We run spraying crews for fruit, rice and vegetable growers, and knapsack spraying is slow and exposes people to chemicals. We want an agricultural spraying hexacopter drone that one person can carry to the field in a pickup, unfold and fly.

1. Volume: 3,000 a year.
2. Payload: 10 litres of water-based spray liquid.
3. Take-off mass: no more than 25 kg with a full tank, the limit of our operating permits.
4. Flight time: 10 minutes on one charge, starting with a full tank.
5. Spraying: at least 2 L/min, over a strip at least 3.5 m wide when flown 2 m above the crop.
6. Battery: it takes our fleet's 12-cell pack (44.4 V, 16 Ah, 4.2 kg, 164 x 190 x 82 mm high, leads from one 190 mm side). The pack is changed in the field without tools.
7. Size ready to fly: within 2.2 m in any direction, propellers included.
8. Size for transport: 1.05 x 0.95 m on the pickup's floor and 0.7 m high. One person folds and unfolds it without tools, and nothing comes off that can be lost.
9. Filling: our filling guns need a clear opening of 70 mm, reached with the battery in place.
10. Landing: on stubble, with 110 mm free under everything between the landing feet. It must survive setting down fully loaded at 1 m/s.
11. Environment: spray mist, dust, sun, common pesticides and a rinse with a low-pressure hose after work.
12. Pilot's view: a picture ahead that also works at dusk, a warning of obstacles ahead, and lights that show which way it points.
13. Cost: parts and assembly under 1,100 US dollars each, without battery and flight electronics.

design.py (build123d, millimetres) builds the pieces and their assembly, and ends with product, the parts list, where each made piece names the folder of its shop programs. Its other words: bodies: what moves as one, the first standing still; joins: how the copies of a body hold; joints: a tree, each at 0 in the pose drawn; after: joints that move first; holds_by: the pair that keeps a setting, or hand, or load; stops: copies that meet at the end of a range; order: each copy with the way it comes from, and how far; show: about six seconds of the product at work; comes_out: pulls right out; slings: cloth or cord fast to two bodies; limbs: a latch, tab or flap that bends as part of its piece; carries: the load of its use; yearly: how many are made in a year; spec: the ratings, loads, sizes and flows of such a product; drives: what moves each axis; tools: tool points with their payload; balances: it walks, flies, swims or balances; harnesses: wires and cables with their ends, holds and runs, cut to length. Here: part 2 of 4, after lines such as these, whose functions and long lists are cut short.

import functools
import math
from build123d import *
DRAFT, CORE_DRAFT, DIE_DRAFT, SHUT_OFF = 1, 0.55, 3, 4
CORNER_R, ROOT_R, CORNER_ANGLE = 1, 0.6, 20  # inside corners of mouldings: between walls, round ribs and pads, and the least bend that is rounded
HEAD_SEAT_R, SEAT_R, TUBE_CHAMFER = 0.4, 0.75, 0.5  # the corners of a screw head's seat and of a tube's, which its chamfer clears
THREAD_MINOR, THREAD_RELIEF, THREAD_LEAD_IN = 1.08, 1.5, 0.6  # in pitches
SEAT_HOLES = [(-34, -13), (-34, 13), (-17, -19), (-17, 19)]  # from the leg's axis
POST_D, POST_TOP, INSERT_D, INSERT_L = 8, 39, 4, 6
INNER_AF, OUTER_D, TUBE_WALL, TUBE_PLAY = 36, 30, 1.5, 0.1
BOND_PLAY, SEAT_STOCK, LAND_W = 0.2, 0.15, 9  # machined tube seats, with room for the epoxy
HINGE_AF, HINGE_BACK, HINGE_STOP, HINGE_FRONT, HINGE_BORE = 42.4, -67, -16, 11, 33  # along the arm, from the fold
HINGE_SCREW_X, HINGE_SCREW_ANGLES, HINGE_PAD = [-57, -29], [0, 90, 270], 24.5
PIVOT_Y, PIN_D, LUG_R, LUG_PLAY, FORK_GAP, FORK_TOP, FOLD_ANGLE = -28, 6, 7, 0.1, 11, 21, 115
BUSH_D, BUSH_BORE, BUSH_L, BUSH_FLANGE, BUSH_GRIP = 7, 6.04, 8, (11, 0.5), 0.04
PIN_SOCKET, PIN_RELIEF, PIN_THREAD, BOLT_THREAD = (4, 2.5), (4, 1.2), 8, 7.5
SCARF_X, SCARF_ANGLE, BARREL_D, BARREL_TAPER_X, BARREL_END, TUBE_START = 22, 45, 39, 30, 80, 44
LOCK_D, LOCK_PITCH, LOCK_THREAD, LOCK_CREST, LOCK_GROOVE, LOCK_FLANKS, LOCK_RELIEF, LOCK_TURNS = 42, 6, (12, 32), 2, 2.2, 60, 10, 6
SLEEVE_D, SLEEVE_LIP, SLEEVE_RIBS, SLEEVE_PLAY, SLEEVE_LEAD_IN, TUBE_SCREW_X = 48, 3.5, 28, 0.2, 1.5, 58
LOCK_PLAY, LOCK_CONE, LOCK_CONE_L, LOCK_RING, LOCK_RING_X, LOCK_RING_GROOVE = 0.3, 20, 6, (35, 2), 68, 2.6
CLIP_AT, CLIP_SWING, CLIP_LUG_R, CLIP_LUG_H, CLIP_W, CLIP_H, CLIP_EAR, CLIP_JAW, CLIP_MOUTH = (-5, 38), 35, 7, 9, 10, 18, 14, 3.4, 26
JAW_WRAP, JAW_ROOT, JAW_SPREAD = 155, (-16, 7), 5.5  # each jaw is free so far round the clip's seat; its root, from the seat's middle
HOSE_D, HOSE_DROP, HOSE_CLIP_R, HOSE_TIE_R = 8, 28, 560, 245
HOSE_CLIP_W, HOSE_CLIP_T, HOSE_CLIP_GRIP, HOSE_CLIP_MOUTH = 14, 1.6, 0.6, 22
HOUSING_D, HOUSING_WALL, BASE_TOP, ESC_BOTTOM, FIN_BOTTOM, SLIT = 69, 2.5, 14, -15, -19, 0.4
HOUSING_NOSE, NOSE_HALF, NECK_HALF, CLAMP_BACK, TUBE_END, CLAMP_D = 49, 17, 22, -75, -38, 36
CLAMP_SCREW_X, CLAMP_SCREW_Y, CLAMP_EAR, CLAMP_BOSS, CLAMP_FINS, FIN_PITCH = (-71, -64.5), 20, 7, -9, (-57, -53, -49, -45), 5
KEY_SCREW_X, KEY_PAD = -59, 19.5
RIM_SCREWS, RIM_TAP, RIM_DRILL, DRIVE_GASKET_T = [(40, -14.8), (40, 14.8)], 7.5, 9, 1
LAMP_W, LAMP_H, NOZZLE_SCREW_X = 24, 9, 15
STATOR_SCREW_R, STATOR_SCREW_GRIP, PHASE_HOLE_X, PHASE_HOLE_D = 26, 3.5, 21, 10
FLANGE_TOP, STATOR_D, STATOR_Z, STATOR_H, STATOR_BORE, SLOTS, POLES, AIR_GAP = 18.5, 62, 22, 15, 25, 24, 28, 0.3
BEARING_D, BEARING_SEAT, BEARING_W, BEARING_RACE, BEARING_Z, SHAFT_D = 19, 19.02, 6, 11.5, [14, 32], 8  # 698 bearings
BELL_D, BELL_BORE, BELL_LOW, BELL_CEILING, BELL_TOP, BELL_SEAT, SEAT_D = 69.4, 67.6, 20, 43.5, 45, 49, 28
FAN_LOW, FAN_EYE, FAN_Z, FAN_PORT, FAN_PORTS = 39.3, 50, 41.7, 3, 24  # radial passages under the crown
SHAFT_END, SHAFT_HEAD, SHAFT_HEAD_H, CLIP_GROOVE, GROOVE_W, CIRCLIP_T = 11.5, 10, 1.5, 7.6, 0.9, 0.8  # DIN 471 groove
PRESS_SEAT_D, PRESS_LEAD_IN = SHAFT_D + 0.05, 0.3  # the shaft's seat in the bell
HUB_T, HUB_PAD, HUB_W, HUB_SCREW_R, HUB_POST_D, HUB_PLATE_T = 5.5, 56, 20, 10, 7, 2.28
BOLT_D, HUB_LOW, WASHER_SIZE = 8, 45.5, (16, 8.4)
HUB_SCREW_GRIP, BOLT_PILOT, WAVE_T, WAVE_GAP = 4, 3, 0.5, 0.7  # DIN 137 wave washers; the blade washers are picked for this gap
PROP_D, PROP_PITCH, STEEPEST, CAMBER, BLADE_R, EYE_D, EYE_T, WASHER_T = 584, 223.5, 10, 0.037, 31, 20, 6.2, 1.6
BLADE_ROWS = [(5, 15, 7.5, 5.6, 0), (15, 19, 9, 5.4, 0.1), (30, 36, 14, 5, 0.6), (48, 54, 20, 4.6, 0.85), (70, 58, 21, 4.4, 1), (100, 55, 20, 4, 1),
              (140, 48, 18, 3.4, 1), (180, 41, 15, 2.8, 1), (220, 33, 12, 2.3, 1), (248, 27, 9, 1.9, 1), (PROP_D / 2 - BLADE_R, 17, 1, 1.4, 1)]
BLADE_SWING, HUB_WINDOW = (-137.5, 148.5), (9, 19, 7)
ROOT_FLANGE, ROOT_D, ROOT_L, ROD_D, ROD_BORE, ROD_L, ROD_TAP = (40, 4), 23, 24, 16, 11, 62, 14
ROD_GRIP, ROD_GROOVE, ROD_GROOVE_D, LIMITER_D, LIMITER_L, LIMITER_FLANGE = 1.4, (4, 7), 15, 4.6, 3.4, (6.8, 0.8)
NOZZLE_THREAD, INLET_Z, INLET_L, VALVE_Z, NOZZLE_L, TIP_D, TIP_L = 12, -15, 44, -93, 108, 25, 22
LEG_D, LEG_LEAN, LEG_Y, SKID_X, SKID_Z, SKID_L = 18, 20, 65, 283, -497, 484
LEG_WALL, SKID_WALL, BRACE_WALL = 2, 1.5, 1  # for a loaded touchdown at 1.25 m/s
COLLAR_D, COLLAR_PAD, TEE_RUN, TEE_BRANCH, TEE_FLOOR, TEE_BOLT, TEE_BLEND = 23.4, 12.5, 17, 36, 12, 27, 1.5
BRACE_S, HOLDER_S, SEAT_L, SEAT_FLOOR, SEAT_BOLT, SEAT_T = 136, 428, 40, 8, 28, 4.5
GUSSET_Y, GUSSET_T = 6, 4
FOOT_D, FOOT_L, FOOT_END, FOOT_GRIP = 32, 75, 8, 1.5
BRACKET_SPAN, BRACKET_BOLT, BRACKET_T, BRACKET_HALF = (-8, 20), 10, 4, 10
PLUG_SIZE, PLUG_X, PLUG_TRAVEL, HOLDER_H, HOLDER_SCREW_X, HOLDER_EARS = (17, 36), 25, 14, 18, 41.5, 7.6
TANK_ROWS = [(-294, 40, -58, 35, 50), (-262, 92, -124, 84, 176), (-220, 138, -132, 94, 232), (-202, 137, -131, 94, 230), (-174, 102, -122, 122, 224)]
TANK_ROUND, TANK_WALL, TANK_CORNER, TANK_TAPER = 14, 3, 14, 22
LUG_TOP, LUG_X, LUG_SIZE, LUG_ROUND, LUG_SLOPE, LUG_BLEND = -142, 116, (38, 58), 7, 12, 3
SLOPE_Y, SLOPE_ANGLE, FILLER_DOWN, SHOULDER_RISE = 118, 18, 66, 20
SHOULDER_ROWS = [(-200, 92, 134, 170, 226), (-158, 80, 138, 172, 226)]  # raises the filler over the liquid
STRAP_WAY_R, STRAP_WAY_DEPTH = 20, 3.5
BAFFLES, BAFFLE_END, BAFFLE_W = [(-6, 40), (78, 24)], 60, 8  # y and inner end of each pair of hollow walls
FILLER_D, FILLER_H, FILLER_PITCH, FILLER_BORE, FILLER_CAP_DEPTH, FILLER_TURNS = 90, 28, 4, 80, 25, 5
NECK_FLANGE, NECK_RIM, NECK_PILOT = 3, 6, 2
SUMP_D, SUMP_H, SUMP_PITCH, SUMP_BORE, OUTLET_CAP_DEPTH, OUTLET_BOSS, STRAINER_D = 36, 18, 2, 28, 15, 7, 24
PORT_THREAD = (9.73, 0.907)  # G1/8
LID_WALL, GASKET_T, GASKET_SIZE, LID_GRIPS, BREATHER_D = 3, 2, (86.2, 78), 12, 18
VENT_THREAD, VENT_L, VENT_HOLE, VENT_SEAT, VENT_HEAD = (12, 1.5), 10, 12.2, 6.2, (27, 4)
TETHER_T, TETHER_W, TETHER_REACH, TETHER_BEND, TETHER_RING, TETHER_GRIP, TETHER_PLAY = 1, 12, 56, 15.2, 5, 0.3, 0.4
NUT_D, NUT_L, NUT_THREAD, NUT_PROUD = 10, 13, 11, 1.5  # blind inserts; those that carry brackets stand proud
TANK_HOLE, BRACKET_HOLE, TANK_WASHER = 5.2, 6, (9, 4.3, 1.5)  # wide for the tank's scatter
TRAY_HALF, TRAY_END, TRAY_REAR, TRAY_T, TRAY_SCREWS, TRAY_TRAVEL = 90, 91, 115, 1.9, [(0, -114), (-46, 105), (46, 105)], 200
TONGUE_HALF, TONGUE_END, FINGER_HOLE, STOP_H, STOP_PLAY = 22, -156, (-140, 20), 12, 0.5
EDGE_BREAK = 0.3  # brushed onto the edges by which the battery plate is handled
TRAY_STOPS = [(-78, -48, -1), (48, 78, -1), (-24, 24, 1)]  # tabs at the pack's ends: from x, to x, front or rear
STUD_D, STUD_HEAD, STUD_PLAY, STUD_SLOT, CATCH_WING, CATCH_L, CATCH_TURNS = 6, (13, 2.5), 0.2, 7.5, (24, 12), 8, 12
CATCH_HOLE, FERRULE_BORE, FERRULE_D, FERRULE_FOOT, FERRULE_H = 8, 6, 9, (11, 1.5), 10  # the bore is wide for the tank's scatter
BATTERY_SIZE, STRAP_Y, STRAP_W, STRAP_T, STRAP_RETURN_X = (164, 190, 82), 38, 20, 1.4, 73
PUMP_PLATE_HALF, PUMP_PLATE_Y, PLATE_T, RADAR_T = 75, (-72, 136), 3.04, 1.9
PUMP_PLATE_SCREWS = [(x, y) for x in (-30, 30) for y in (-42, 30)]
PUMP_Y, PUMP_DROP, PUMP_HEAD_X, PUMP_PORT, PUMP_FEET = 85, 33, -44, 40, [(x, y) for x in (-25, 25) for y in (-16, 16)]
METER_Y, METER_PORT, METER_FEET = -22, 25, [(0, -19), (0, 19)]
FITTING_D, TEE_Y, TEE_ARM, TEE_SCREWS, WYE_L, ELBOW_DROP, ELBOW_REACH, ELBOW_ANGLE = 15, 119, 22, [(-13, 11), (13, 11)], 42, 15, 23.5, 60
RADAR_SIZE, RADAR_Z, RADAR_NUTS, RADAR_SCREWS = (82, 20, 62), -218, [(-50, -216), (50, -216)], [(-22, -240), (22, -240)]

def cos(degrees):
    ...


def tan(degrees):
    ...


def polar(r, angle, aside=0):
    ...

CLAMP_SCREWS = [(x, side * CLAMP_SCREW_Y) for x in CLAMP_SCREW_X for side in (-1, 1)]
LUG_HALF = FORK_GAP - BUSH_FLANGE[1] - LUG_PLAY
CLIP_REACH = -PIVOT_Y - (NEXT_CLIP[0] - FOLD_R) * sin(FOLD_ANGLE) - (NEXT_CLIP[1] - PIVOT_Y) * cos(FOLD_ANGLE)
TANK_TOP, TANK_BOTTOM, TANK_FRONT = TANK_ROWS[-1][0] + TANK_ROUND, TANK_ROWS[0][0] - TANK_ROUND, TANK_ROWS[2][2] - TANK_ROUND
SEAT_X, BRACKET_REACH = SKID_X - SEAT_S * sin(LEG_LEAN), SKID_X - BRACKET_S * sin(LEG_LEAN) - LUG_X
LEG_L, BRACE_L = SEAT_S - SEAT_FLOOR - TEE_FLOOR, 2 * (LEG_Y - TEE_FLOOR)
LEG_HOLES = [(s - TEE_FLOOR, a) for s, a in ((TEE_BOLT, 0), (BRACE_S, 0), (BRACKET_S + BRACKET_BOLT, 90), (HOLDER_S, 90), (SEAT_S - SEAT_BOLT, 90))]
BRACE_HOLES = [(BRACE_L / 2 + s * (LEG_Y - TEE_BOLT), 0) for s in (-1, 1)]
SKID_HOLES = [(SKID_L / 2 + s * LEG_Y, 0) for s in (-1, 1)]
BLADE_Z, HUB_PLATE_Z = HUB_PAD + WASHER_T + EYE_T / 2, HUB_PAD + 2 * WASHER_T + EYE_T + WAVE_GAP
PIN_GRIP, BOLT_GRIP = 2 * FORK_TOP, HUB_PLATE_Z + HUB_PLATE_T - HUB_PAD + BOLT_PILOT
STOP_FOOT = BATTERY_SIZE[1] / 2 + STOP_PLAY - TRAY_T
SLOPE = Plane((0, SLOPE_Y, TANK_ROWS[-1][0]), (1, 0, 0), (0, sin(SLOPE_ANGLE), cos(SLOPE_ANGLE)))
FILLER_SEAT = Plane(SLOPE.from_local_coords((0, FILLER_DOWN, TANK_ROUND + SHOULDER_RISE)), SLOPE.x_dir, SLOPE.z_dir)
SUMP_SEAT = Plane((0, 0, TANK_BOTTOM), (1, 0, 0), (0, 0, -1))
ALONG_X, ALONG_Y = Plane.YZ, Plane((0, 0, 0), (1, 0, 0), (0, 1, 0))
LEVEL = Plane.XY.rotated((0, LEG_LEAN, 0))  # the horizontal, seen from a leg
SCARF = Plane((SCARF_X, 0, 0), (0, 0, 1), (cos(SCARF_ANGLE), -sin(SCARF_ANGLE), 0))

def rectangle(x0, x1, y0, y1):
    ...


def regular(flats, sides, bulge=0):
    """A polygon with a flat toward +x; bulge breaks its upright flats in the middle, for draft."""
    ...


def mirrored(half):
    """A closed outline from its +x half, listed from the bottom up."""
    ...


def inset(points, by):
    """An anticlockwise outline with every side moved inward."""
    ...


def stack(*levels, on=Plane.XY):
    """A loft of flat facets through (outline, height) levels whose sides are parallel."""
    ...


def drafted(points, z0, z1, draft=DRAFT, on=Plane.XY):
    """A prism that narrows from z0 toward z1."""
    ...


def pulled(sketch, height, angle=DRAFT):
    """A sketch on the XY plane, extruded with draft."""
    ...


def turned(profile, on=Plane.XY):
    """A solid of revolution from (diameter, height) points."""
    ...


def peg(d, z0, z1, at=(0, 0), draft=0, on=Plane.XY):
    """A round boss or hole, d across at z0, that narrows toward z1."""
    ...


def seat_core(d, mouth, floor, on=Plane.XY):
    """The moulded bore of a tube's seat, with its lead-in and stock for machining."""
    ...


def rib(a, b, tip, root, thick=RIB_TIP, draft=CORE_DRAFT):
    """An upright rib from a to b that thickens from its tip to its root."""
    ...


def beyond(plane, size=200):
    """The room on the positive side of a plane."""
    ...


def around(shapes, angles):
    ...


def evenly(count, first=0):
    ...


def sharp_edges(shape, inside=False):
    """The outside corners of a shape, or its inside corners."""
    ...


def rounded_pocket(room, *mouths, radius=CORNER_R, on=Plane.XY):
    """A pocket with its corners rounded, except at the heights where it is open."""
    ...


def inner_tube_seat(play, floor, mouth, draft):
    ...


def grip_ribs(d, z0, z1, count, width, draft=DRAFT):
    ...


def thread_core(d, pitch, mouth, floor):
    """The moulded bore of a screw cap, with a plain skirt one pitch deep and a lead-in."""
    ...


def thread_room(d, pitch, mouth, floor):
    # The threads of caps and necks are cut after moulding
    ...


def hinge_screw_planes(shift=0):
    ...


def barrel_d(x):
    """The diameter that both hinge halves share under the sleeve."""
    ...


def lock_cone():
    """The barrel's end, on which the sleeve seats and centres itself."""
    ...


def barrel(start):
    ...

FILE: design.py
def lock_helix(crest_d, crest, start, end):
    """The ridge of the lock's right-handed thread about z, cut off at both ends."""
    depth = (crest_d - BARREL_D) / 2 + 0.5
    root = crest + 2 * depth * tan(LOCK_FLANKS / 2)
    section = [(crest_d / 2 - depth, 0, -root / 2), (crest_d / 2, 0, -crest / 2), (crest_d / 2, 0, crest / 2), (crest_d / 2 - depth, 0, root / 2)]
    turn = Solid.sweep(Face(Wire.make_polygon(section)), Edge.make_helix(LOCK_PITCH, LOCK_PITCH, crest_d / 2), is_frenet=True)
    span = drafted(rectangle(-crest_d, crest_d, -crest_d, crest_d), start, end, 0)
    return [Pos(0, 0, z) * turn & span for z in range(LOCK_THREAD[0] - LOCK_PITCH, int(end) + 1, LOCK_PITCH)]


def tube_lands():
    """A land on each slanting flat of the inner hinge's socket, with its lead-in and stock for the mill."""
    face, mouth = INNER_AF / 2 - SEAT_STOCK, HINGE_BACK + 2.5
    land = rectangle(face, face + 3, -LAND_W / 2, LAND_W / 2)
    ramp = stack((inset(land, (mouth - HINGE_STOP) * tan(CORE_DRAFT)), HINGE_STOP), (land, mouth), (inset(land, 0.9), HINGE_BACK))
    return [ALONG_X.location * one for one in around([ramp], evenly(4, 45))]


def inner_hinge_cores():
    """The tube's socket, the wire bore, and the gap of the fork."""
    socket = inner_tube_seat(TUBE_PLAY, HINGE_STOP, HINGE_BACK - 1, CORE_DRAFT) - tube_lands()
    bore = peg(HINGE_BORE, HINGE_STOP, BARREL_END, draft=-CORE_DRAFT, on=ALONG_X)
    side, lean = HINGE_AF / 2, 12 * tan(CORE_DRAFT)
    flat = side * tan(22.5)
    half = [(PIVOT_Y - 14, FORK_GAP + 2 * lean), (FORK_GAP - side - flat, FORK_GAP), (-side, flat)]
    gap = drafted([*((y, -z) for y, z in half), *reversed(half)], -23, HINGE_FRONT, 0, ALONG_X)
    with BuildPart() as throat:  # the fork's roots are rounded as far as the outer half's lug
        add(gap)
        fillet(throat.edges().filter_by(Axis.X).group_by(Axis.Y)[-1], ROOT_R)
        add(gap & beyond(SCARF))
    return socket, bore, throat.part


def scarf_room():
    """What the outer half takes up, beyond the slanting face."""
    return drafted(regular(HINGE_AF + 0.6, 8), 0, 2 * BARREL_END, 0, ALONG_X) & beyond(SCARF)


def fork_lug():
    with BuildPart() as lug:
        with BuildSketch():
            with BuildLine():
                nose = CenterArc((0, PIVOT_Y), LUG_R, 232, 140)
                Polyline(nose @ 1, (2.8, -7), (-22, -7), (-22, -19.7), nose @ 0)
            make_face()
        extrude(amount=FORK_TOP, taper=CORE_DRAFT)
    return lug.part


@functools.cache
def moulded_inner_hinge():
    x, y = CLIP_AT
    shell = drafted(regular(HINGE_AF, 8, bulge=0.2), HINGE_BACK, HINGE_FRONT, 0, ALONG_X)
    with BuildPart() as lugs:
        add(fork_lug())
        for pocket in ([(-19.5, -18.5), (-15, -22), (-15, -14), (-19.5, -14)], [(-13.5, -23), (-8, -27), (-4.5, -22), (3, -22), (0.5, -11.5), (-13.5, -11.5)]):
            add(rounded_pocket(drafted(pocket, FORK_TOP, FORK_GAP + 3, 2) - shell, FORK_TOP, radius=ROOT_R), mode=Mode.SUBTRACT)
        with BuildSketch():  # the clip's lug: a flat at each end of its swing
            with BuildLine():
                heel = CenterArc(CLIP_AT, CLIP_LUG_R, 0, CLIP_SWING)
                toe = heel @ 1 + (heel % 1) * 3.5
                Polyline(heel @ 1, toe, (x - 3, toe.Y), (x - 6, y + 3), (x - 6, 18), (x + CLIP_LUG_R, 18), heel @ 0)
            make_face()
        extrude(amount=CLIP_LUG_H, taper=DRAFT)
        add([peg(PIN_D - 0.3, FORK_TOP, 0, (0, PIVOT_Y), DRAFT), peg(3.9, CLIP_LUG_H, 0, CLIP_AT, DRAFT)], mode=Mode.SUBTRACT)
        mirror(about=Plane.XY)
    with BuildPart() as hinge:
        add([shell, *(peg(8, HINGE_PAD, HINGE_AF / 2 - 1, draft=-10, on=Plane(plane.origin, plane.y_dir, plane.z_dir)) for plane in hinge_screw_planes())])
        add(peg(11, HINGE_AF / 2 + 1, HINGE_AF / 2 - 1, (sum(HINGE_SCREW_X) / 2, 0), -10))  # blind pad for an antenna mast
        fillet(sharp_edges(hinge.part, inside=True), ROOT_R)
        add([barrel(0), lugs.part])
        add([ALONG_X.location * turn for turn in lock_helix(LOCK_D, LOCK_CREST, HINGE_FRONT + 2, LOCK_THREAD[1])])
        end = LOCK_THREAD[1]
        add(turned([(BARREL_D + 0.4, end + 0.1), (LOCK_D + 1, end + 0.1), (LOCK_D + 1, end - 2 * SLEEVE_LEAD_IN)], ALONG_X), mode=Mode.SUBTRACT)  # the thread's lead-in
        add(scarf_room(), mode=Mode.SUBTRACT)
        add(inner_hinge_cores(), mode=Mode.SUBTRACT)
        slanting = sharp_edges(hinge.part, inside=True).filter_by(GeomType.LINE).filter_by(lambda edge: abs((edge % 0.5).Z) > 0.5)
        fillet(slanting.filter_by(lambda edge: max(abs(end.Z) for end in edge.vertices()) > FORK_TOP - 0.1), CORNER_R)  # the flanks of the fork
        add([rounded_pocket(drafted(rectangle(x - 3.5, x + 4.5, 20.4, y - 4.5), side * FORK_GAP, side * 1.2, 2), side * FORK_GAP) for side in (1, -1)], mode=Mode.SUBTRACT)
    return hinge.part


def make_inner_hinge():
    with BuildPart() as hinge:
        add(moulded_inner_hinge())
        add(inner_tube_seat(BOND_PLAY, HINGE_STOP, HINGE_BACK, 0), mode=Mode.SUBTRACT)  # milled free of draft
        with Locations((0, PIVOT_Y)):
            Hole(PIN_D / 2)
        with Locations(CLIP_AT):
            Hole(2.1)
        add([peg(3, INNER_AF / 2, HINGE_PAD, on=plane) for plane in hinge_screw_planes()], mode=Mode.SUBTRACT)
    return hinge.part


def outer_hinge_cores():
    wires = peg(HINGE_BORE, TUBE_START - 12, -20, draft=-CORE_DRAFT, on=ALONG_X)
    funnel = turned([(0, TUBE_START - 12), (HINGE_BORE, TUBE_START - 12), (OUTER_D - 2 * TUBE_WALL, TUBE_START), (0, TUBE_START)], ALONG_X)
    return wires + funnel, seat_core(OUTER_D, BARREL_END, TUBE_START, ALONG_X)


@functools.cache
def moulded_outer_hinge():
    with BuildPart() as hinge:
        with BuildSketch() as lug:
            with BuildLine():
                nose = CenterArc((0, PIVOT_Y), LUG_R - 0.6, 80, 240)
                Polyline(nose @ 1, (HINGE_FRONT, -24.8), (HINGE_FRONT, -15), (6, -16.5), nose @ 0)
            make_face()
        add([pulled(lug, side * LUG_HALF) for side in (1, -1)])
        add(barrel(0) & beyond(SCARF))
        add(outer_hinge_cores(), mode=Mode.SUBTRACT)
        flanks = [(LOCK_RING[0], LOCK_RING_GROOVE / 2), (BARREL_D, LOCK_RING_GROOVE / 2 + 0.2)]
        add(turned([*flanks, *((d, -x) for d, x in reversed(flanks))], ALONG_X.offset(LOCK_RING_X)), mode=Mode.SUBTRACT)
        for side in (1, -1):
            pocket = drafted([(6.2, -26.6), (9.2, -24), (9.2, -19.6), (3.6, -20.6)], side * FORK_GAP, side * 1.2, 2)
            add([pocket, peg(BUSH_D - 0.3, side * FORK_GAP, 0, (0, PIVOT_Y), DRAFT)], mode=Mode.SUBTRACT)
    return hinge.part


def tube_screw_planes():
    return [Plane((TUBE_SCREW_X, 0, side * barrel_d(TUBE_SCREW_X) / 2), (1, 0, 0), (0, 0, side)) for side in (1, -1)]


def make_outer_hinge():
    with BuildPart() as hinge:
        add(moulded_outer_hinge())
        add(peg(OUTER_D + BOND_PLAY, TUBE_START, BARREL_END, on=ALONG_X), mode=Mode.SUBTRACT)  # milled free of draft
        with Locations((0, PIVOT_Y)):
            Hole(BUSH_D / 2)
        with Locations(tube_screw_planes()):
            Hole(INSERT_D / 2, INSERT_L)
    return hinge.part


def moulded_lock_sleeve():
    """Its z is the distance from the fold."""
    mouth, end = LOCK_THREAD[0], BARREL_END + SLEEVE_LIP
    shoulder = end - 12
    waist = SLEEVE_D - 2 * (shoulder - mouth) * tan(DRAFT)
    with BuildPart() as sleeve:
        add(turned([(0, mouth), (SLEEVE_D, mouth), (waist, shoulder), (waist - 2.6, shoulder + 2), (waist - 3, end - 2), (waist - 6, end), (0, end)]))
        add(grip_ribs(SLEEVE_D, mouth, shoulder - 6, SLEEVE_RIBS, 3.2, CORE_DRAFT))
        (wide, foot), _ = lock_cone()
        start = foot - SLEEVE_PLAY / 2 / tan(LOCK_CONE)
        add([peg(wide + SLEEVE_PLAY, start, mouth, draft=-CORE_DRAFT), peg(wide + SLEEVE_PLAY, start, BARREL_END + 0.8, draft=LOCK_CONE)], mode=Mode.SUBTRACT)
        add(peg(LOCK_D + SLEEVE_LEAD_IN, mouth, mouth + 2 * SLEEVE_LEAD_IN, draft=45), mode=Mode.SUBTRACT)
        add(peg(OUTER_D + 0.5, end, BARREL_END, draft=-DRAFT), mode=Mode.SUBTRACT)
    return sleeve.part


def make_lock_sleeve():
    # The thread is cut after moulding
    mouth, end = LOCK_THREAD
    with BuildPart() as sleeve:
        add(moulded_lock_sleeve())
        add(peg(LOCK_D + 2 * LOCK_PLAY, end, end + LOCK_RELIEF), mode=Mode.SUBTRACT)
        add(lock_helix(LOCK_D + LOCK_PLAY, LOCK_GROOVE, mouth - 1, end + 1), mode=Mode.SUBTRACT)
    return sleeve.part


def make_arm_clip():
    """Lies flat: x from its pivot toward the jaws, y upright on the arm."""
    bore, lip = OUTER_D / 2, CLIP_MOUTH / 2
    throat = math.degrees(math.asin(lip / bore))
    with BuildPart() as clip:
        with BuildSketch() as outline:
            with BuildLine():
                seat = CenterArc((CLIP_REACH, 0), bore, throat, 180 - throat)
                back = CenterArc((CLIP_REACH, 0), bore + CLIP_JAW, throat, JAW_WRAP - throat)
                tip = seat @ 0 + Vector(20, 7.5)
                Polyline(seat @ 0, seat @ 0 + Vector(3, 0.2), tip, tip + Vector(-1, 2.6), back @ 0 + Vector(1, 0.4), back @ 0)
                Polyline(back @ 1, back @ 1 + Vector(-1.6, 0.6), (CLIP_REACH - 19, CLIP_H), (12, CLIP_H), (6, CLIP_EAR), (-6, CLIP_EAR),
                         (-6, CLIP_LUG_H), (CLIP_LUG_R, CLIP_LUG_H), (CLIP_LUG_R, 0), seat @ 1)
            make_face()
            mirror(about=Plane.XZ)
        add([pulled(outline, side * CLIP_W / 2, CORE_DRAFT) for side in (1, -1)])
        pockets = [rectangle(x, x + 5, y, y + 8) for x in (9.5, 17, 24.5) for y in (-14.5, -4, 6.5)] + [rectangle(31, 33.4, -5, 5)]
        add([drafted(pocket, side * CLIP_W / 2, side * 1.2, 2) for pocket in pockets for side in (1, -1)], mode=Mode.SUBTRACT)
        add(peg(4.2, -CLIP_H, CLIP_H, on=ALONG_Y), mode=Mode.SUBTRACT)
    return clip.part


def make_hose_clip():
    bore = OUTER_D / 2 - HOSE_CLIP_GRIP
    with BuildPart() as clip:
        with BuildSketch() as outline:
            Circle(bore + HOSE_CLIP_T)
            Polygon(*rectangle(-HOSE_CLIP_T / 2, HOSE_CLIP_T / 2, -HOSE_DROP, 0), align=None)
            with Locations((0, -HOSE_DROP)):
                Circle(HOSE_D / 2 + HOSE_CLIP_T)
                Circle(HOSE_D / 2, mode=Mode.SUBTRACT)
            Circle(bore, mode=Mode.SUBTRACT)
            Polygon(*mirrored([(HOSE_CLIP_MOUTH / 2, 0), (HOSE_CLIP_MOUTH / 2, 10.2), (bore + 3, 18), (bore + 3, OUTER_D)]), align=None, mode=Mode.SUBTRACT)
        add([pulled(outline, side * HOSE_CLIP_W / 2, CORE_DRAFT) for side in (1, -1)])
    return clip.part


def shoulder_profile(d, grip, thread):
    """A shoulder bolt under its head: the shoulder with running clearance, and an M5 end."""
    end = [(0, -grip - thread), (4.2, -grip - thread), (5, 0.4 - grip - thread), (5, -grip)]
    return [*end, (d - 0.06, -grip), (d - 0.06, 0), (d + 4, 0), (d + 4, 3), (d + 3, 3.5), (0, 3.5)]


def shoulder_bolt(d, grip, thread):
    with BuildPart() as bolt:
        add(turned(shoulder_profile(d, grip, thread)))
        add(turned(rectangle(PIN_RELIEF[0], PIN_D, -grip - PIN_RELIEF[1], -grip)), mode=Mode.SUBTRACT)
        with BuildSketch(bolt.faces().sort_by(Axis.Z)[-1]):
            RegularPolygon(PIN_SOCKET[0] / 2, 6, major_radius=False)
        extrude(amount=-PIN_SOCKET[1], mode=Mode.SUBTRACT)
    return bolt.part


def make_hinge_pin():
    return shoulder_bolt(PIN_D, PIN_GRIP, PIN_THREAD)


def make_blade_bolt():
    return shoulder_bolt(BOLT_D, BOLT_GRIP, BOLT_THREAD)


# ---------------------------------------------------------------- drives

def housing_nose():
    return [(TUBE_END - 2, -NECK_HALF), (10, -NECK_HALF - 5), (HOUSING_NOSE, -NOSE_HALF), (HOUSING_NOSE, NOSE_HALF), (10, NECK_HALF + 5), (TUBE_END - 2, NECK_HALF)]


def housing_half(height, ear):
    """Half of the drive's housing, above the slit: a round dish, the lamp's nose, and the finned half of the tube clamp."""
    nose = housing_nose()
    with BuildPart() as half:
        add(turned([(0, CLAMP_BACK), (CLAMP_D - 3, CLAMP_BACK), (CLAMP_D, CLAMP_BACK + 1.5), (CLAMP_D, TUBE_END + 1), (OUTER_D - 4, TUBE_END + 4), (0, TUBE_END + 4)], ALONG_X))
        add(drafted(rectangle(CLAMP_BACK, 0, -CLAMP_D, CLAMP_D), SLIT, CLAMP_D, DIE_DRAFT), mode=Mode.INTERSECT)
        add([peg(HOUSING_D + 1, SLIT, height, draft=2), drafted(nose, SLIT, height - 1, DIE_DRAFT)])
        with BuildSketch(mode=Mode.PRIVATE) as ears:
            RectangleRounded(CLAMP_SCREW_X[1] - CLAMP_SCREW_X[0] + 7, 2 * CLAMP_SCREW_Y + 7.6, 3.4)
        add(Pos(sum(CLAMP_SCREW_X) / 2, 0, SLIT) * pulled(ears, ear - SLIT, DIE_DRAFT))
        add([rib((x, -NECK_HALF), (x, NECK_HALF), 11, SLIT, 1.5, 2) for x in CLAMP_FINS])
        add([peg(HOUSING_D + 1 - 2 * HOUSING_WALL, 0, height - HOUSING_WALL, draft=DIE_DRAFT),
             drafted(inset(nose, HOUSING_WALL), 0, height - 1 - HOUSING_WALL, DIE_DRAFT)], mode=Mode.SUBTRACT)
        add([peg(6, SLIT, height - 2, at, -DIE_DRAFT) for at in RIM_SCREWS])
        add(turned([(0, CLAMP_BACK), (OUTER_D, CLAMP_BACK), (OUTER_D, TUBE_END), (OUTER_D - 9, TUBE_END + 3), (0, TUBE_END + 3)], ALONG_X), mode=Mode.SUBTRACT)
    return half.part


def stator_screws():
    return [polar(STATOR_SCREW_R, a) for a in evenly(4, 45)]


@functools.cache
def cast_motor_base():
    with BuildPart() as base:
        add(housing_half(BASE_TOP, CLAMP_EAR))
        add([peg(7, BASE_TOP - STATOR_SCREW_GRIP, BASE_TOP - 1, at, -10) for at in stator_screws()])
        add([peg(BEARING_D + 1, SHAFT_END - 3, BASE_TOP - 1, draft=-10), peg(7, KEY_PAD, OUTER_D / 2 + 1, (KEY_SCREW_X, 0), -10)])
        add(peg(BEARING_D - 2, BASE_TOP, SHAFT_END - 1, draft=10), mode=Mode.SUBTRACT)  # a blind cup parts the lower bearing from the controller's room
        add(peg(PHASE_HOLE_D, BASE_TOP, 0, (PHASE_HOLE_X, 0), -DIE_DRAFT), mode=Mode.SUBTRACT)
        add([peg(3.4, BASE_TOP, 0, at, -DIE_DRAFT) for at in stator_screws()], mode=Mode.SUBTRACT)
        add([peg(3.4, CLAMP_EAR, 0, at, -DIE_DRAFT) for at in CLAMP_SCREWS], mode=Mode.SUBTRACT)
    return base.part


def make_motor_base():
    with BuildPart() as base:
        add(cast_motor_base())
        add([peg(3, KEY_PAD, 0, (KEY_SCREW_X, 0)), *(peg(d, SLIT, SLIT + depth, at) for at in RIM_SCREWS for d, depth in ((3, RIM_TAP), (2.5, RIM_DRILL)))], mode=Mode.SUBTRACT)
    return base.part


def make_drive_gasket():
    """Lies in the slit all round the housing, and against the tube on both sides. It is squeezed by a fifth."""
    with BuildPart() as gasket:
        with BuildSketch():
            Circle((HOUSING_D + 1) / 2)
            Polygon(*housing_nose(), align=None)
            Polygon(*rectangle(CLAMP_BACK + 1, 0, -CLAMP_D / 2, CLAMP_D / 2), align=None)
            Circle((HOUSING_D + 1) / 2 - HOUSING_WALL, mode=Mode.SUBTRACT)
            Polygon(*inset(housing_nose(), HOUSING_WALL), align=None, mode=Mode.SUBTRACT)
            Polygon(*rectangle(CLAMP_BACK, 0, -OUTER_D / 2, OUTER_D / 2), align=None, mode=Mode.SUBTRACT)
            with Locations(RIM_SCREWS):
                Circle(3.8)
                Circle(1.6, mode=Mode.SUBTRACT)
        extrude(amount=DRIVE_GASKET_T)
    return gasket.part


def lamp_outline():
    return mirrored([(LAMP_W / 2 - 1, -SLIT - LAMP_H), (LAMP_W / 2, -SLIT)])


def lamp_window():
    return drafted(lamp_outline(), HOUSING_NOSE - 5, HOUSING_NOSE + 1, 0, ALONG_X)


@functools.cache
def cast_controller_cover():
    with BuildPart() as cover:
        add(housing_half(-ESC_BOTTOM, -CLAMP_BOSS).mirror(Plane.XY))
        for x in range(-6 * FIN_PITCH, 7 * FIN_PITCH, FIN_PITCH):
            reach = math.sqrt((HOUSING_D / 2 - 2) ** 2 - x ** 2)
            add(rib((x, -reach), (x, reach), FIN_BOTTOM, ESC_BOTTOM, 1.5, DIE_DRAFT))
        add([rib((x, -4), (x, 4), FIN_BOTTOM, ESC_BOTTOM, 2 * FIN_PITCH, DIE_DRAFT) for x in (-NOZZLE_SCREW_X, NOZZLE_SCREW_X)])
        add(lamp_window(), mode=Mode.SUBTRACT)
    return cover.part


def make_controller_cover():
    with BuildPart() as cover:
        add(cast_controller_cover())
        with Locations(*CLAMP_SCREWS, (-NOZZLE_SCREW_X, 0), (NOZZLE_SCREW_X, 0)):
            Hole(1.5)
        with Locations(RIM_SCREWS):
            Hole(1.6)
    return cover.part


def make_lamp_lens():
    with BuildPart() as lens:
        with BuildSketch():
            Polygon(*lamp_outline(), align=None)
        extrude(amount=-2)
        add(drafted(inset(lamp_outline(), -1), 0, 1.5, 20))
        add([rib((x, -LAMP_H + 0.6), (x, -1.4), 2.1, 1.5, 3, 40) for x in (-7.5, -2.5, 2.5, 7.5)])  # flutes
    return lens.part


def stator_hub_profile():
    low, high = BEARING_Z
    top = high + BEARING_W
    outside = [(HOUSING_D - 1, low), (HOUSING_D, low + 0.5), (HOUSING_D, FLANGE_TOP), (STATOR_BORE + 4, FLANGE_TOP), (STATOR_BORE + 4, STATOR_Z),
               (STATOR_BORE - 0.06, STATOR_Z), (STATOR_BORE - 0.06, top - 0.5), (STATOR_BORE - 1.06, top)]
    inside = [(BEARING_D + 0.6, top), (BEARING_SEAT, top - 0.3), (BEARING_SEAT, high), (BEARING_D - 2, high), (BEARING_D - 2, low + BEARING_W),
              (BEARING_SEAT, low + BEARING_W), (BEARING_SEAT, low + 0.3), (BEARING_D + 0.6, low)]
    return outside, inside


def make_stator_hub():
    outside, inside = stator_hub_profile()
    with BuildPart() as hub:
        add(turned(outside + inside))
        with Locations(stator_screws()):
            Hole(1.5)
        with Locations((PHASE_HOLE_X, 0)):
            Hole(PHASE_HOLE_D / 2)
    return hub.part


def hub_screws():
    return [polar(HUB_SCREW_R, a) for a in evenly(4, 45)]


def bell_profile():
    outside = [(BELL_D, BELL_LOW), (BELL_D, BELL_TOP - 0.8), (BELL_D - 1.6, BELL_TOP), (SEAT_D, BELL_TOP), (SEAT_D, BELL_SEAT - 0.5), (SEAT_D - 1, BELL_SEAT)]
    inside = [(SHAFT_D, BELL_SEAT), (SHAFT_D, BELL_CEILING), (FAN_EYE, BELL_CEILING), (FAN_EYE, FAN_LOW), (BELL_BORE - 2, FAN_LOW), (BELL_BORE - 2, STATOR_Z + STATOR_H),
              (BELL_BORE, STATOR_Z + STATOR_H), (BELL_BORE, BELL_LOW + 0.3), (BELL_BORE + 0.6, BELL_LOW)]
    return outside, inside

def fan_angles():
    return evenly(FAN_PORTS, 180 / FAN_PORTS)


def make_bell():
    """The crown is shut against spray. Its rim is a centrifugal fan, which draws air in under the skirt and up through the winding."""
    outside, inside = bell_profile()
    with BuildPart() as bell:
        add(turned(outside + inside))
        add(around([peg(FAN_PORT, FAN_EYE / 2 - 1, BELL_D / 2 + 1, (0, FAN_Z), on=ALONG_X)], fan_angles()), mode=Mode.SUBTRACT)
        with Locations(hub_screws()):
            Hole(1.5)
    return bell.part


def motor_shaft_profile():
    return [(SHAFT_D, SHAFT_END), (SHAFT_D, BELL_CEILING), (PRESS_SEAT_D, BELL_CEILING + PRESS_LEAD_IN), (PRESS_SEAT_D, BELL_SEAT)]


def make_motor_shaft():
    """The journal slides through the bell; only the seat under the head is pressed in."""
    with BuildPart() as shaft:
        add([turned([(0, SHAFT_END), *motor_shaft_profile(), (0, BELL_SEAT)]), peg(SHAFT_HEAD, BELL_SEAT, BELL_SEAT + SHAFT_HEAD_H)])
        chamfer(shaft.edges().sort_by(Axis.Z)[0], 0.5)
        with Locations([(0, 0, z - GROOVE_W) for z in (BEARING_Z[0], BELL_SEAT)]):  # circlip groove and grinding relief
            add(turned(rectangle(CLIP_GROOVE, SHAFT_HEAD + 1, 0, GROOVE_W)), mode=Mode.SUBTRACT)
    return shaft.part


@functools.cache
def cast_propeller_hub():
    with BuildPart() as hub:
        with BuildSketch() as outline:
            SlotCenterToCenter(2 * BLADE_R, HUB_W)
            Circle(SEAT_D / 2 + 1)
        add(Pos(0, 0, BELL_SEAT) * pulled(outline, HUB_T, DIE_DRAFT))
        for x in (-BLADE_R, BLADE_R):
            add([peg(WASHER_SIZE[0], HUB_PAD, BELL_SEAT + 1, (x, 0), -DIE_DRAFT), peg(11, HUB_LOW, BELL_SEAT + 1, (x, 0), -DIE_DRAFT)])
            add(peg(3, HUB_LOW, HUB_PAD, (x, 0), -DIE_DRAFT), mode=Mode.SUBTRACT)
            add(peg(BOLT_D - 1, HUB_PAD - BOLT_PILOT + 0.4, HUB_PAD, (x, 0), -DIE_DRAFT), mode=Mode.SUBTRACT)
        add(peg(HUB_POST_D, BELL_SEAT + 1, HUB_PLATE_Z, draft=2))
        add(peg(SHAFT_HEAD + 0.1, BELL_SEAT + SHAFT_HEAD_H + 0.2, BELL_SEAT, draft=-DIE_DRAFT), mode=Mode.SUBTRACT)
        add([peg(d, BELL_SEAT + floor, HUB_PAD, at, -DIE_DRAFT) for at in hub_screws() for d, floor in ((3.2, 0), (6.1, HUB_SCREW_GRIP))], mode=Mode.SUBTRACT)
    return hub.part


def make_propeller_hub():
    with BuildPart() as hub:
        add(cast_propeller_hub())
        with Locations((-BLADE_R, 0, HUB_PAD), (BLADE_R, 0, HUB_PAD)):
            CounterBoreHole(2.5, BOLT_D / 2, BOLT_PILOT)  # the bolt's shoulder is tightened on its floor, and its wall takes the blade's pull
    return hub.part


def make_hub_plate():
    near, far, width = HUB_WINDOW
    with BuildPart() as plate:
        with BuildSketch():
            SlotCenterToCenter(2 * BLADE_R, HUB_W)
            with GridLocations(2 * BLADE_R, 0, 2, 1):
                Circle(BOLT_D / 2, mode=Mode.SUBTRACT)
            with GridLocations(near + far, 0, 2, 1):
                SlotCenterToCenter(far - near, width, mode=Mode.SUBTRACT)
        extrude(amount=HUB_PLATE_T)
    return plate.part


def blade_camber(x, chord, lead, thick, share):
    """Points on a section's middle line from the leading edge back, each with the half thickness there."""
    slope = share * min(PROP_PITCH / (2 * math.pi * (BLADE_R + x)), tan(STEEPEST))
    for u, full in ((0, 0.3), (0.08, 0.7), (0.3, 1), (0.65, 0.7), (1, 0)):
        y = lead - u * chord
        z = (y - share * (lead - chord / 2)) * slope + share * 4 * CAMBER * chord * u * (1 - u)
        yield Vector(x, y, z), Vector(0, 0, max(thick * (1 - share * (1 - full)), 0.9) / 2)


def blade_section(row):
    upper, lower = ([point + half * side for point, half in blade_camber(*row)] for side in (1, -1))
    spacing = [0, 0.08, 0.3, 0.65, 1]
    return Wire([Edge.make_spline(upper, parameters=spacing), Edge.make_line(upper[-1], lower[-1]), Edge.make_spline(lower, parameters=spacing), Edge.make_line(lower[0], upper[0])])


@functools.cache
def make_blade_ccw():
    with BuildPart() as blade:
        add(Solid.make_loft([blade_section(row) for row in BLADE_ROWS]))
        add(turned([(0, -EYE_T / 2), (EYE_D - 0.14, -EYE_T / 2), (EYE_D, 0), (EYE_D - 0.14, EYE_T / 2), (0, EYE_T / 2)]).rotate(Axis.Z, 180))
        Hole((BOLT_D + 0.15) / 2)
    return blade.part


def make_blade_cw():
    with BuildPart() as blade:
        add(make_blade_ccw())
        mirror(about=Plane.XZ, mode=Mode.REPLACE)
    return blade.part


def make_rod_root():
    length, thick = ROOT_FLANGE
    with BuildPart() as root:
        with BuildSketch():
            SlotOverall(length, 14)
            Circle(ROOT_D / 2 + 1)
        extrude(amount=-thick)
        add(peg(ROOT_D, -thick, -ROOT_L, draft=2))
        add(peg(ROD_D - ROD_GRIP, -thick, -ROOT_L), mode=Mode.SUBTRACT)  # closes into the rod's groove
        with GridLocations(2 * NOZZLE_SCREW_X, 0, 2, 1):
            Hole(LIMITER_D / 2)
    return root.part


def make_drop_rod():
    with BuildPart() as rod:
        add(turned([(NOZZLE_THREAD, 0), (ROD_D, 0), (ROD_D, ROD_L), (ROD_BORE, ROD_L), (ROD_BORE, ROD_TAP), (NOZZLE_THREAD, ROD_TAP)]))
        add(turned(rectangle(ROD_GROOVE_D, ROD_D + 1, ROD_L - ROD_GROOVE[1], ROD_L - ROD_GROOVE[0])), mode=Mode.SUBTRACT)
    return rod.part


# ---------------------------------------------------------------- landing gear

def drilled_tube(length, wall, holes):
    with BuildPart() as tube:
        with BuildSketch():
            Circle(LEG_D / 2)
            Circle(LEG_D / 2 - wall, mode=Mode.SUBTRACT)
        extrude(amount=length)
        with Locations([Plane((0, 0, z), z_dir=(*polar(1, angle), 0)) for z, angle in holes]):
            Hole(1.6)
    return tube.part


def make_leg():
    return drilled_tube(LEG_L, LEG_WALL, LEG_HOLES)


def make_brace():
    return drilled_tube(BRACE_L, BRACE_WALL, BRACE_HOLES)


def make_skid():
    return drilled_tube(SKID_L, SKID_WALL, SKID_HOLES)


def collar(wide, narrow, bolt):
    """A collar round a leg, with a flat pad on each side for its cross bolt."""
    pad = COLLAR_PAD + abs(bolt - wide) * tan(CORE_DRAFT) - 0.03
    return [peg(COLLAR_D + 0.6, wide, narrow, draft=CORE_DRAFT), drafted(rectangle(-4, 4, -pad, pad), wide, narrow, CORE_DRAFT)]


def cross_drilled(moulding, height):
    with BuildPart() as piece:
        add(moulding)
        add(peg(3.2, -COLLAR_PAD - 1, COLLAR_PAD + 1, (0, height), on=Plane.XZ), mode=Mode.SUBTRACT)
    return piece.part


@functools.cache
def moulded_leg_seat():
    """z runs up the leg; the flange lies level under the body."""
    flange = [(-39, -19), (-14, -26), (-6, -24), (13, -8), (13, 8), (-6, 24), (-14, 26), (-39, 19)]
    with BuildPart() as seat:
        add(drafted(flange, 16, -12))
        add(beyond(LEVEL.offset(-SEAT_T)), mode=Mode.INTERSECT)
        add(collar(6, -SEAT_L, -SEAT_BOLT))
        gusset = stack((rectangle(-38, 0, -GUSSET_T / 2, GUSSET_T / 2), 12), (rectangle(-12, 0, 0.5 - GUSSET_T / 2, GUSSET_T / 2 - 0.5), 2 - SEAT_L))
        add([Pos(0, y, 0) * gusset for y in (-GUSSET_Y, GUSSET_Y)])
        split(bisect_by=LEVEL, keep=Keep.BOTTOM)
        add([seat_core(LEG_D, -SEAT_L, -SEAT_FLOOR), peg(LEG_D - 3, -SEAT_FLOOR, 8, draft=-DRAFT)], mode=Mode.SUBTRACT)
    return seat.part


def make_leg_seat():
    with BuildPart() as seat:
        add(cross_drilled(moulded_leg_seat(), -SEAT_BOLT))
        add(peg(LEG_D + TUBE_PLAY, -SEAT_L, -SEAT_FLOOR), mode=Mode.SUBTRACT)  # milled free of draft
        add([peg(3.8, 0, -SEAT_T, at, on=LEVEL) for at in SEAT_HOLES], mode=Mode.SUBTRACT)
    return seat.part


def tee_cores():
    run = [peg(LEG_D + TUBE_PLAY, 0, end, draft=-CORE_DRAFT, on=ALONG_X) for end in (TEE_RUN, -TEE_RUN)]
    branch = peg(LEG_D + TUBE_PLAY, TEE_FLOOR - 0.5, TEE_BRANCH, draft=-CORE_DRAFT, on=ALONG_Y)
    return [*run, rounded_pocket(branch, TEE_BRANCH, radius=SEAT_R, on=ALONG_Y)]


@functools.cache
def moulded_tee():
    with BuildPart() as tee:
        add([peg(COLLAR_D, -TEE_RUN, TEE_RUN, on=ALONG_X), peg(COLLAR_D - 0.6, 0, TEE_BRANCH, on=ALONG_Y)])
        fillet(tee.edges().filter_by(GeomType.BSPLINE), TEE_BLEND)  # the crotch
        add([peg(8, end, 0, (0, y), -5) for y in (0, TEE_BOLT) for end in (COLLAR_PAD, -COLLAR_PAD)])
        fillet(sharp_edges(tee.part, inside=True), ROOT_R)
        add(tee_cores(), mode=Mode.SUBTRACT)
    return tee.part


def make_tee():
    with BuildPart() as tee:
        add(moulded_tee())
        with Locations((0, 0), (0, TEE_BOLT)):
            Hole(1.6)
    return tee.part


def make_skid_sleeve():
    with BuildPart() as sleeve:
        add(peg(FOOT_D, FOOT_END - FOOT_L, FOOT_END))
        fillet(sleeve.edges().sort_by(Axis.Z)[-1], 9)
        fillet(sleeve.edges().sort_by(Axis.Z)[0], 4)
        add(peg(LEG_D - FOOT_GRIP, 0, -FOOT_L), mode=Mode.SUBTRACT)
    return sleeve.part


@functools.cache
def moulded_tank_bracket():
    low, high = BRACKET_SPAN
    end = -BRACKET_REACH * cos(LEG_LEAN) - 7
    with BuildPart() as bracket:
        add(drafted(rectangle(end, 0, -BRACKET_HALF, BRACKET_HALF), low, high + 4))
        split(bisect_by=LEVEL.offset(BRACKET_T), keep=Keep.BOTTOM)
        add([rib((end + 2, y), (0, y), high, low, 2.4) for y in (2.8 - BRACKET_HALF, BRACKET_HALF - 2.8)])
        add(collar(low, high, BRACKET_BOLT))
        split(bisect_by=LEVEL, keep=Keep.TOP)
        add(peg(LEG_D + TUBE_PLAY, high, low, draft=-CORE_DRAFT), mode=Mode.SUBTRACT)
    return bracket.part


def make_tank_bracket():
    with BuildPart() as bracket:
        add(cross_drilled(moulded_tank_bracket(), BRACKET_BOLT))
        add(peg(BRACKET_HOLE, 0, BRACKET_T, (-BRACKET_REACH, 0), on=LEVEL), mode=Mode.SUBTRACT)
    return bracket.part


def plug_outline(x=0):
    thick, wide = PLUG_SIZE
    return rectangle(x - thick / 2, x + thick / 2, -wide / 2, wide / 2)


@functools.cache
def moulded_plug_holder():
    top = HOLDER_H / 2
    with BuildPart() as holder:
        add(collar(-top, top, 0))
        add([drafted(inset(plug_outline(PLUG_X), -2.6), -top, top), rib((0, 0), (PLUG_X, 0), top, -top, 3.5)])
        add(rib((PLUG_X, 0), (HOLDER_SCREW_X + 4, 0), top, -top, HOLDER_EARS - 0.22))
        add(rib((PLUG_X, 0), (HOLDER_SCREW_X + 6, 0), top, -top, 1.2), mode=Mode.SUBTRACT)  # the screw draws this slit shut on the socket
        add([peg(LEG_D + TUBE_PLAY, top, -top, draft=-CORE_DRAFT), drafted(plug_outline(PLUG_X), top, -top, -CORE_DRAFT)], mode=Mode.SUBTRACT)
    return holder.part


def make_plug_holder():
    with BuildPart() as holder:
        add(cross_drilled(moulded_plug_holder(), 0))
        add(peg(3.2, -HOLDER_EARS, HOLDER_EARS, (HOLDER_SCREW_X, 0), on=Plane.XZ), mode=Mode.SUBTRACT)
    return holder.part


# ---------------------------------------------------------------- tank

def tank_level(z, half, front, taper, rear):
    return mirrored([(half - TANK_CORNER, front), (half, front + TANK_CORNER), (half, taper), (half - (rear - taper) * tan(TANK_TAPER), rear)]), z


def in_order(shapes):
    """Edges or faces by their place, so that the tank comes out alike in every build."""
    return sorted(shapes, key=lambda shape: [round(v, 2) for v in shape.center(CenterOf.MASS)])


def rounded_hull(rows, top, wall):
    with BuildPart() as hull:
        add(stack(*(tank_level(*row) for row in rows)))
        split(bisect_by=top, keep=Keep.BOTTOM)
        offset(amount=TANK_ROUND - wall)
    return Solid(Shell(in_order(hull.faces())))


def strap_ways(wall):
    """Two grooves in the battery bay, along which the straps' loops slide."""
    x, z = (BATTERY_SIZE[0] / 2 + STRAP_RETURN_X) / 2, TANK_TOP + STRAP_WAY_R - STRAP_WAY_DEPTH
    d = 2 * (STRAP_WAY_R + wall)
    profile = [(0, TANK_FRONT), (d, TANK_FRONT), (d, STRAP_Y + STRAP_W + wall / 4), (d - 12, STRAP_Y + STRAP_W + wall / 4 + 12), (0, STRAP_Y + STRAP_W + wall / 4 + 12)]
    return [turned(profile, Plane((side * x, 0, z), (0, 0, 1), (0, 1, 0))) for side in (1, -1)]


def baffles(wall):
    """Slots from top to bottom, where the mould's halves meet. Their walls stand across the tank and break the surge."""
    with BuildPart() as slots:
        for y, start in BAFFLES:
            with BuildSketch(mode=Mode.PRIVATE) as waist:
                SlotCenterToCenter(BAFFLE_END - start, BAFFLE_W + 2 * wall)
            add([Pos(side * (start + BAFFLE_END) / 2, y, TANK_ROWS[2][0]) * pulled(waist, reach, -DRAFT) for side in (1, -1) for reach in (90, -90)])
    return slots.part


@functools.cache
def tank_form(wall):
    """The tank as one solid, less a wall all over: a faceted hull, a shoulder for the filler, and four lugs beside the battery bay."""
    with BuildPart() as lug:
        with BuildSketch() as top:
            RectangleRounded(LUG_SIZE[0] - 2 * wall, LUG_SIZE[1] - 2 * wall, LUG_ROUND + 2 - wall)
        add(pulled(top, TANK_ROWS[3][0] - LUG_TOP, -LUG_SLOPE))
        fillet(lug.edges().group_by(Axis.Z)[-1], LUG_ROUND - wall)
    with BuildPart() as form:
        add(rounded_hull(TANK_ROWS, SLOPE, wall))
        add(around([Pos(LUG_X, y, LUG_TOP - wall) * lug.part for y in (-LEG_Y, LEG_Y)], (0, 180)))
        fillet(in_order(form.edges(Select.NEW)), LUG_BLEND + wall)
        add(rounded_hull(SHOULDER_ROWS, SLOPE.offset(SHOULDER_RISE), wall))
        fillet(in_order(form.edges(Select.NEW)), LUG_BLEND + wall)
        add(strap_ways(wall), mode=Mode.SUBTRACT)
        add(baffles(wall), mode=Mode.SUBTRACT)
    return form.part


def tank_nut_planes():
    """The faces of the tank's threaded inserts, z outward: for the brackets, the battery plate, the pump plate and the radar."""
    return ([Plane((sx * LUG_X, sy * LEG_Y, LUG_TOP + NUT_PROUD)) for sx in (1, -1) for sy in (-1, 1)] + [Plane((x, y, TANK_TOP)) for x, y in TRAY_SCREWS]
            + [Plane((x, y, TANK_BOTTOM - NUT_PROUD), z_dir=(0, 0, -1)) for x, y in PUMP_PLATE_SCREWS]
            + [Plane((x, TANK_FRONT - NUT_PROUD, z), z_dir=(0, -1, 0)) for x, z in RADAR_NUTS])


@functools.cache
def moulded_tank(wall):
    """The wall closes round a blind pocket for each insert, so that no screw has a way into the liquid."""
    with BuildPart() as cup:
        add(peg(NUT_D + 2 * wall, 1, -NUT_L - wall))
        fillet(cup.edges().sort_by(Axis.Z)[0], 1 + wall)
    with BuildPart() as form:
        add(tank_form(wall))
        add([plane.location * cup.part for plane in tank_nut_planes()], mode=Mode.SUBTRACT)
    return form.part


def make_tank():
    with BuildPart() as tank:
        add(moulded_tank(0))
        add(moulded_tank(TANK_WALL), mode=Mode.SUBTRACT)
        add([peg(bore + 2 * NECK_PILOT, 1, -TANK_WALL - 2, on=seat) for bore, seat in ((FILLER_BORE, FILLER_SEAT), (SUMP_BORE, SUMP_SEAT))], mode=Mode.SUBTRACT)
    return tank.part


def screw_neck(thread, pitch, bore, height, stock):
    # Moulded apart and spin-welded into the tank
    with BuildPart() as neck:
        add(peg(thread + stock, 0, height, draft=CORE_DRAFT if stock else 0))
        chamfer(neck.edges().sort_by(Axis.Z)[-1], THREAD_LEAD_IN * pitch)
        add([peg(thread + 2 * NECK_RIM, 0, NECK_FLANGE, draft=DRAFT), peg(bore + 2 * NECK_PILOT - 0.3, 0, -TANK_WALL, draft=DRAFT)])
        add(peg(bore, -TANK_WALL, height, draft=DRAFT), mode=Mode.SUBTRACT)
    return neck.part


def make_filler_neck():
    return screw_neck(FILLER_D, FILLER_PITCH, FILLER_BORE, FILLER_H, 0)


def make_outlet_neck():
    return screw_neck(SUMP_D, SUMP_PITCH, SUMP_BORE, SUMP_H, 0)


def screw_lid(thread, pitch, depth, grip_width):
    """A cap with its ceiling on z = 0."""
    outside = thread + 2 * LID_WALL - 0.6
    with BuildPart() as lid:
        add(peg(outside, -depth, LID_WALL, draft=DRAFT))
        fillet(lid.edges().sort_by(Axis.Z)[-1], 2)
        add(around([drafted(rectangle(outside / 2 - 2, outside / 2 + 1, -grip_width / 2, grip_width / 2), -depth, 0, 2)], evenly(LID_GRIPS)))
        add(thread_core(thread, pitch, -depth, 0), mode=Mode.SUBTRACT)
    return lid.part


def moulded_filler_cap():
    with BuildPart() as cap:
        add(screw_lid(FILLER_D, FILLER_PITCH, FILLER_CAP_DEPTH, 12))
        add(around([rib((BREATHER_D / 2 - 1, 0), (FILLER_D / 2 - 4, 0), LID_WALL + 1.5, LID_WALL - 1, 2, 10)], evenly(6)))
        add(turned([(FILLER_D - 10, 2), (FILLER_D - 2, 2), (FILLER_D - 4, LID_WALL + 1.5), (FILLER_D - 8, LID_WALL + 1.5)]))
        add(peg(BREATHER_D, 1, VENT_SEAT, draft=DRAFT))
        add(peg(VENT_HOLE, VENT_SEAT, 0, draft=-DRAFT), mode=Mode.SUBTRACT)
    return cap.part


def make_filler_cap():
    with BuildPart() as cap:
        add(moulded_filler_cap())
        add(thread_room(FILLER_D, FILLER_PITCH, -FILLER_CAP_DEPTH, 0), mode=Mode.SUBTRACT)
    return cap.part


def moulded_outlet_cap():
    with BuildPart() as cap:
        add(screw_lid(SUMP_D, SUMP_PITCH, OUTLET_CAP_DEPTH, 4))
        add(peg(17, 1, OUTLET_BOSS, draft=DRAFT))
        add(peg(8, 0, OUTLET_BOSS, draft=DRAFT), mode=Mode.SUBTRACT)
    return cap.part


def make_outlet_cap():
    with BuildPart() as cap:
        add(moulded_outlet_cap())
        add(thread_room(SUMP_D, SUMP_PITCH, -OUTLET_CAP_DEPTH, 0), mode=Mode.SUBTRACT)
        Hole(PORT_THREAD[0] / 2)
    return cap.part


def flat_ring(outside, bore, thick):
    with BuildPart() as ring:
        with BuildSketch():
            Circle(outside / 2)
            Circle(bore / 2, mode=Mode.SUBTRACT)
        extrude(amount=thick)
    return ring.part


def make_filler_gasket():
    return flat_ring(*GASKET_SIZE, GASKET_T)


def tether_eye(bore, play):
    """A ring with its share of the strap."""
    with BuildSketch() as eye:
        Circle(bore / 2 + TETHER_RING)
        Polygon(*rectangle(0, TETHER_REACH, -TETHER_W / 2, TETHER_W / 2), align=None)
        Circle((bore + play) / 2, mode=Mode.SUBTRACT)
    return eye.sketch


def make_cap_tether():
    with BuildPart() as tether:
        extrude(tether_eye(FILLER_D, -TETHER_GRIP), TETHER_T, dir=(0, 0, 1))
        extrude(Pos(0, 0, 2 * TETHER_BEND + TETHER_T) * tether_eye(BREATHER_D, TETHER_PLAY), TETHER_T, dir=(0, 0, 1))
        with BuildSketch(ALONG_X.offset(TETHER_REACH)):
            Rectangle(TETHER_W, TETHER_T, align=(Align.CENTER, Align.MIN))
        revolve(axis=Axis((TETHER_REACH, 0, TETHER_BEND + TETHER_T), (0, -1, 0)), revolution_arc=180)
    return tether.part


def battery_plate_flat(stop_end):
    """The plate in the flat, with its stops reaching to stop_end. Its two rear forks slide under the studs, and the catch goes through its tongue."""
    stud_x, stud_y = TRAY_SCREWS[2]
    half = [(TONGUE_HALF - 4, TONGUE_END), (TONGUE_HALF, -TRAY_END - 16), (TONGUE_HALF + 16, -TRAY_END), (TRAY_HALF, -TRAY_END), (TRAY_HALF, TRAY_END),
            (stud_x + 20, TRAY_REAR), (stud_x - 16, TRAY_REAR), (stud_x - 16, TRAY_END)]
    with BuildPart() as plate:
        with BuildSketch() as sketch:
            Polygon(*mirrored(half), align=None)
            fillet(sketch.vertices().filter_by(lambda v: v.Y < -TRAY_END - 1 or abs(v.X) > TRAY_HALF - 1), 11)
            fillet(sketch.vertices().filter_by(lambda v: v.Y > TRAY_REAR - 1 or abs(abs(v.X) - stud_x + 16) < 0.01), 3)
            for start, end, side in TRAY_STOPS:
                Polygon(*rectangle(start, end, *sorted((0, side * stop_end))), align=None)
            with Locations([(x, y + 10) for x, y in TRAY_SCREWS[1:]]):
                SlotCenterToCenter(21, STUD_SLOT, rotation=90, mode=Mode.SUBTRACT)
                Rectangle(STUD_SLOT + 2, STUD_SLOT + 2, rotation=45, mode=Mode.SUBTRACT)  # lead-in
            for side in (-1, 1):  # herringbone of cooling slots
                with Locations((side * 36, 0)), GridLocations(0, 16, 1, 9):
                    SlotOverall(50, 6, rotation=side * 30, mode=Mode.SUBTRACT)
            for span in (BATTERY_SIZE[0] + STRAP_T, 2 * STRAP_RETURN_X):  # a strap goes down one slot of a pair and up the other
                with GridLocations(span, 2 * STRAP_Y, 2, 2):
                    SlotOverall(STRAP_W + 1, 4, rotation=90, mode=Mode.SUBTRACT)
            with GridLocations(0, 60, 1, 3):
                SlotOverall(30, 4, rotation=90, mode=Mode.SUBTRACT)
            with Locations(TRAY_SCREWS[0]):
                Circle(CATCH_HOLE / 2, mode=Mode.SUBTRACT)
            with Locations((0, FINGER_HOLE[0])):
                Circle(FINGER_HOLE[1] / 2, mode=Mode.SUBTRACT)
        extrude(amount=TRAY_T)
    return plate.part


def make_battery_plate():
    with BuildPart() as plate:
        add(battery_plate_flat(STOP_FOOT))
        rim = [edge for face in plate.faces().filter_by(Axis.Z) for edge in face.outer_wire().edges()]
        finger_hole = plate.edges().filter_by(GeomType.CIRCLE).filter_by(lambda edge: edge.is_closed and edge.radius > CATCH_HOLE)
        chamfer([*finger_hole, *(edge for edge in rim if not TRAY_END + 1 < abs((edge @ 0.5).Y) < STOP_FOOT + 1)], EDGE_BREAK)
        for start, end, side in TRAY_STOPS:
            with BuildSketch(Plane(((start + end) / 2, side * STOP_FOOT, 2 * TRAY_T), (0, side, 0), (side, 0, 0))):
                Circle(2 * TRAY_T)
                Circle(TRAY_T, mode=Mode.SUBTRACT)
                Polygon(*rectangle(0, 2 * TRAY_T, -2 * TRAY_T, 0), align=None, mode=Mode.INTERSECT)
                Polygon(*rectangle(TRAY_T, 2 * TRAY_T, 0, STOP_H - 2 * TRAY_T), align=None)
            extrude(amount=(end - start) / 2, both=True)
    return plate.part


def pump_screws():
    return [(x, PUMP_Y + y) for x, y in PUMP_FEET]


def fitting_screws():
    """Tapped holes of the pump plate: two for the flow meter, two for the hose tee."""
    return [(PUMP_HEAD_X + y, METER_Y + x) for x, y in METER_FEET] + [(x, TEE_Y + y) for x, y in TEE_SCREWS]


def make_pump_plate():
    front, rear = PUMP_PLATE_Y
    with BuildPart() as plate:
        with BuildSketch() as sketch:
            Polygon(*mirrored([(PUMP_PLATE_HALF + 5, front), (PUMP_PLATE_HALF + 5, 0), (36, 60), (36, rear)]), align=None)
            fillet(sketch.vertices(), 6)
            Circle(SUMP_D / 2 + 8, mode=Mode.SUBTRACT)
            with Locations(PUMP_PLATE_SCREWS):
                Circle(TANK_HOLE / 2, mode=Mode.SUBTRACT)
            with Locations(pump_screws()):
                Circle(2.25, mode=Mode.SUBTRACT)
            with Locations(fitting_screws()):
                Circle(1.5, mode=Mode.SUBTRACT)
            with Locations((0, PUMP_Y - 10), (56, -34)):
                SlotOverall(56, 28, rotation=90, mode=Mode.SUBTRACT)
        extrude(amount=PLATE_T)
    return plate.part


def make_radar_bracket():
    (nut_x, nut_z), (screw_x, screw_z) = RADAR_NUTS[1], RADAR_SCREWS[1]
    with BuildPart() as bracket:
        with BuildSketch() as sketch:
            Polygon(*mirrored([(screw_x + 6, screw_z - RADAR_Z - 6), (nut_x + 7, nut_z - RADAR_Z - 5), (nut_x + 7, nut_z - RADAR_Z + 7)]), align=None)
            fillet(sketch.vertices(), 4)
            for holes, d in ((RADAR_NUTS, TANK_HOLE), (RADAR_SCREWS, 3.4)):
                with Locations([(x, z - RADAR_Z) for x, z in holes]):
                    Circle(d / 2, mode=Mode.SUBTRACT)
        extrude(amount=RADAR_T)
    return bracket.part
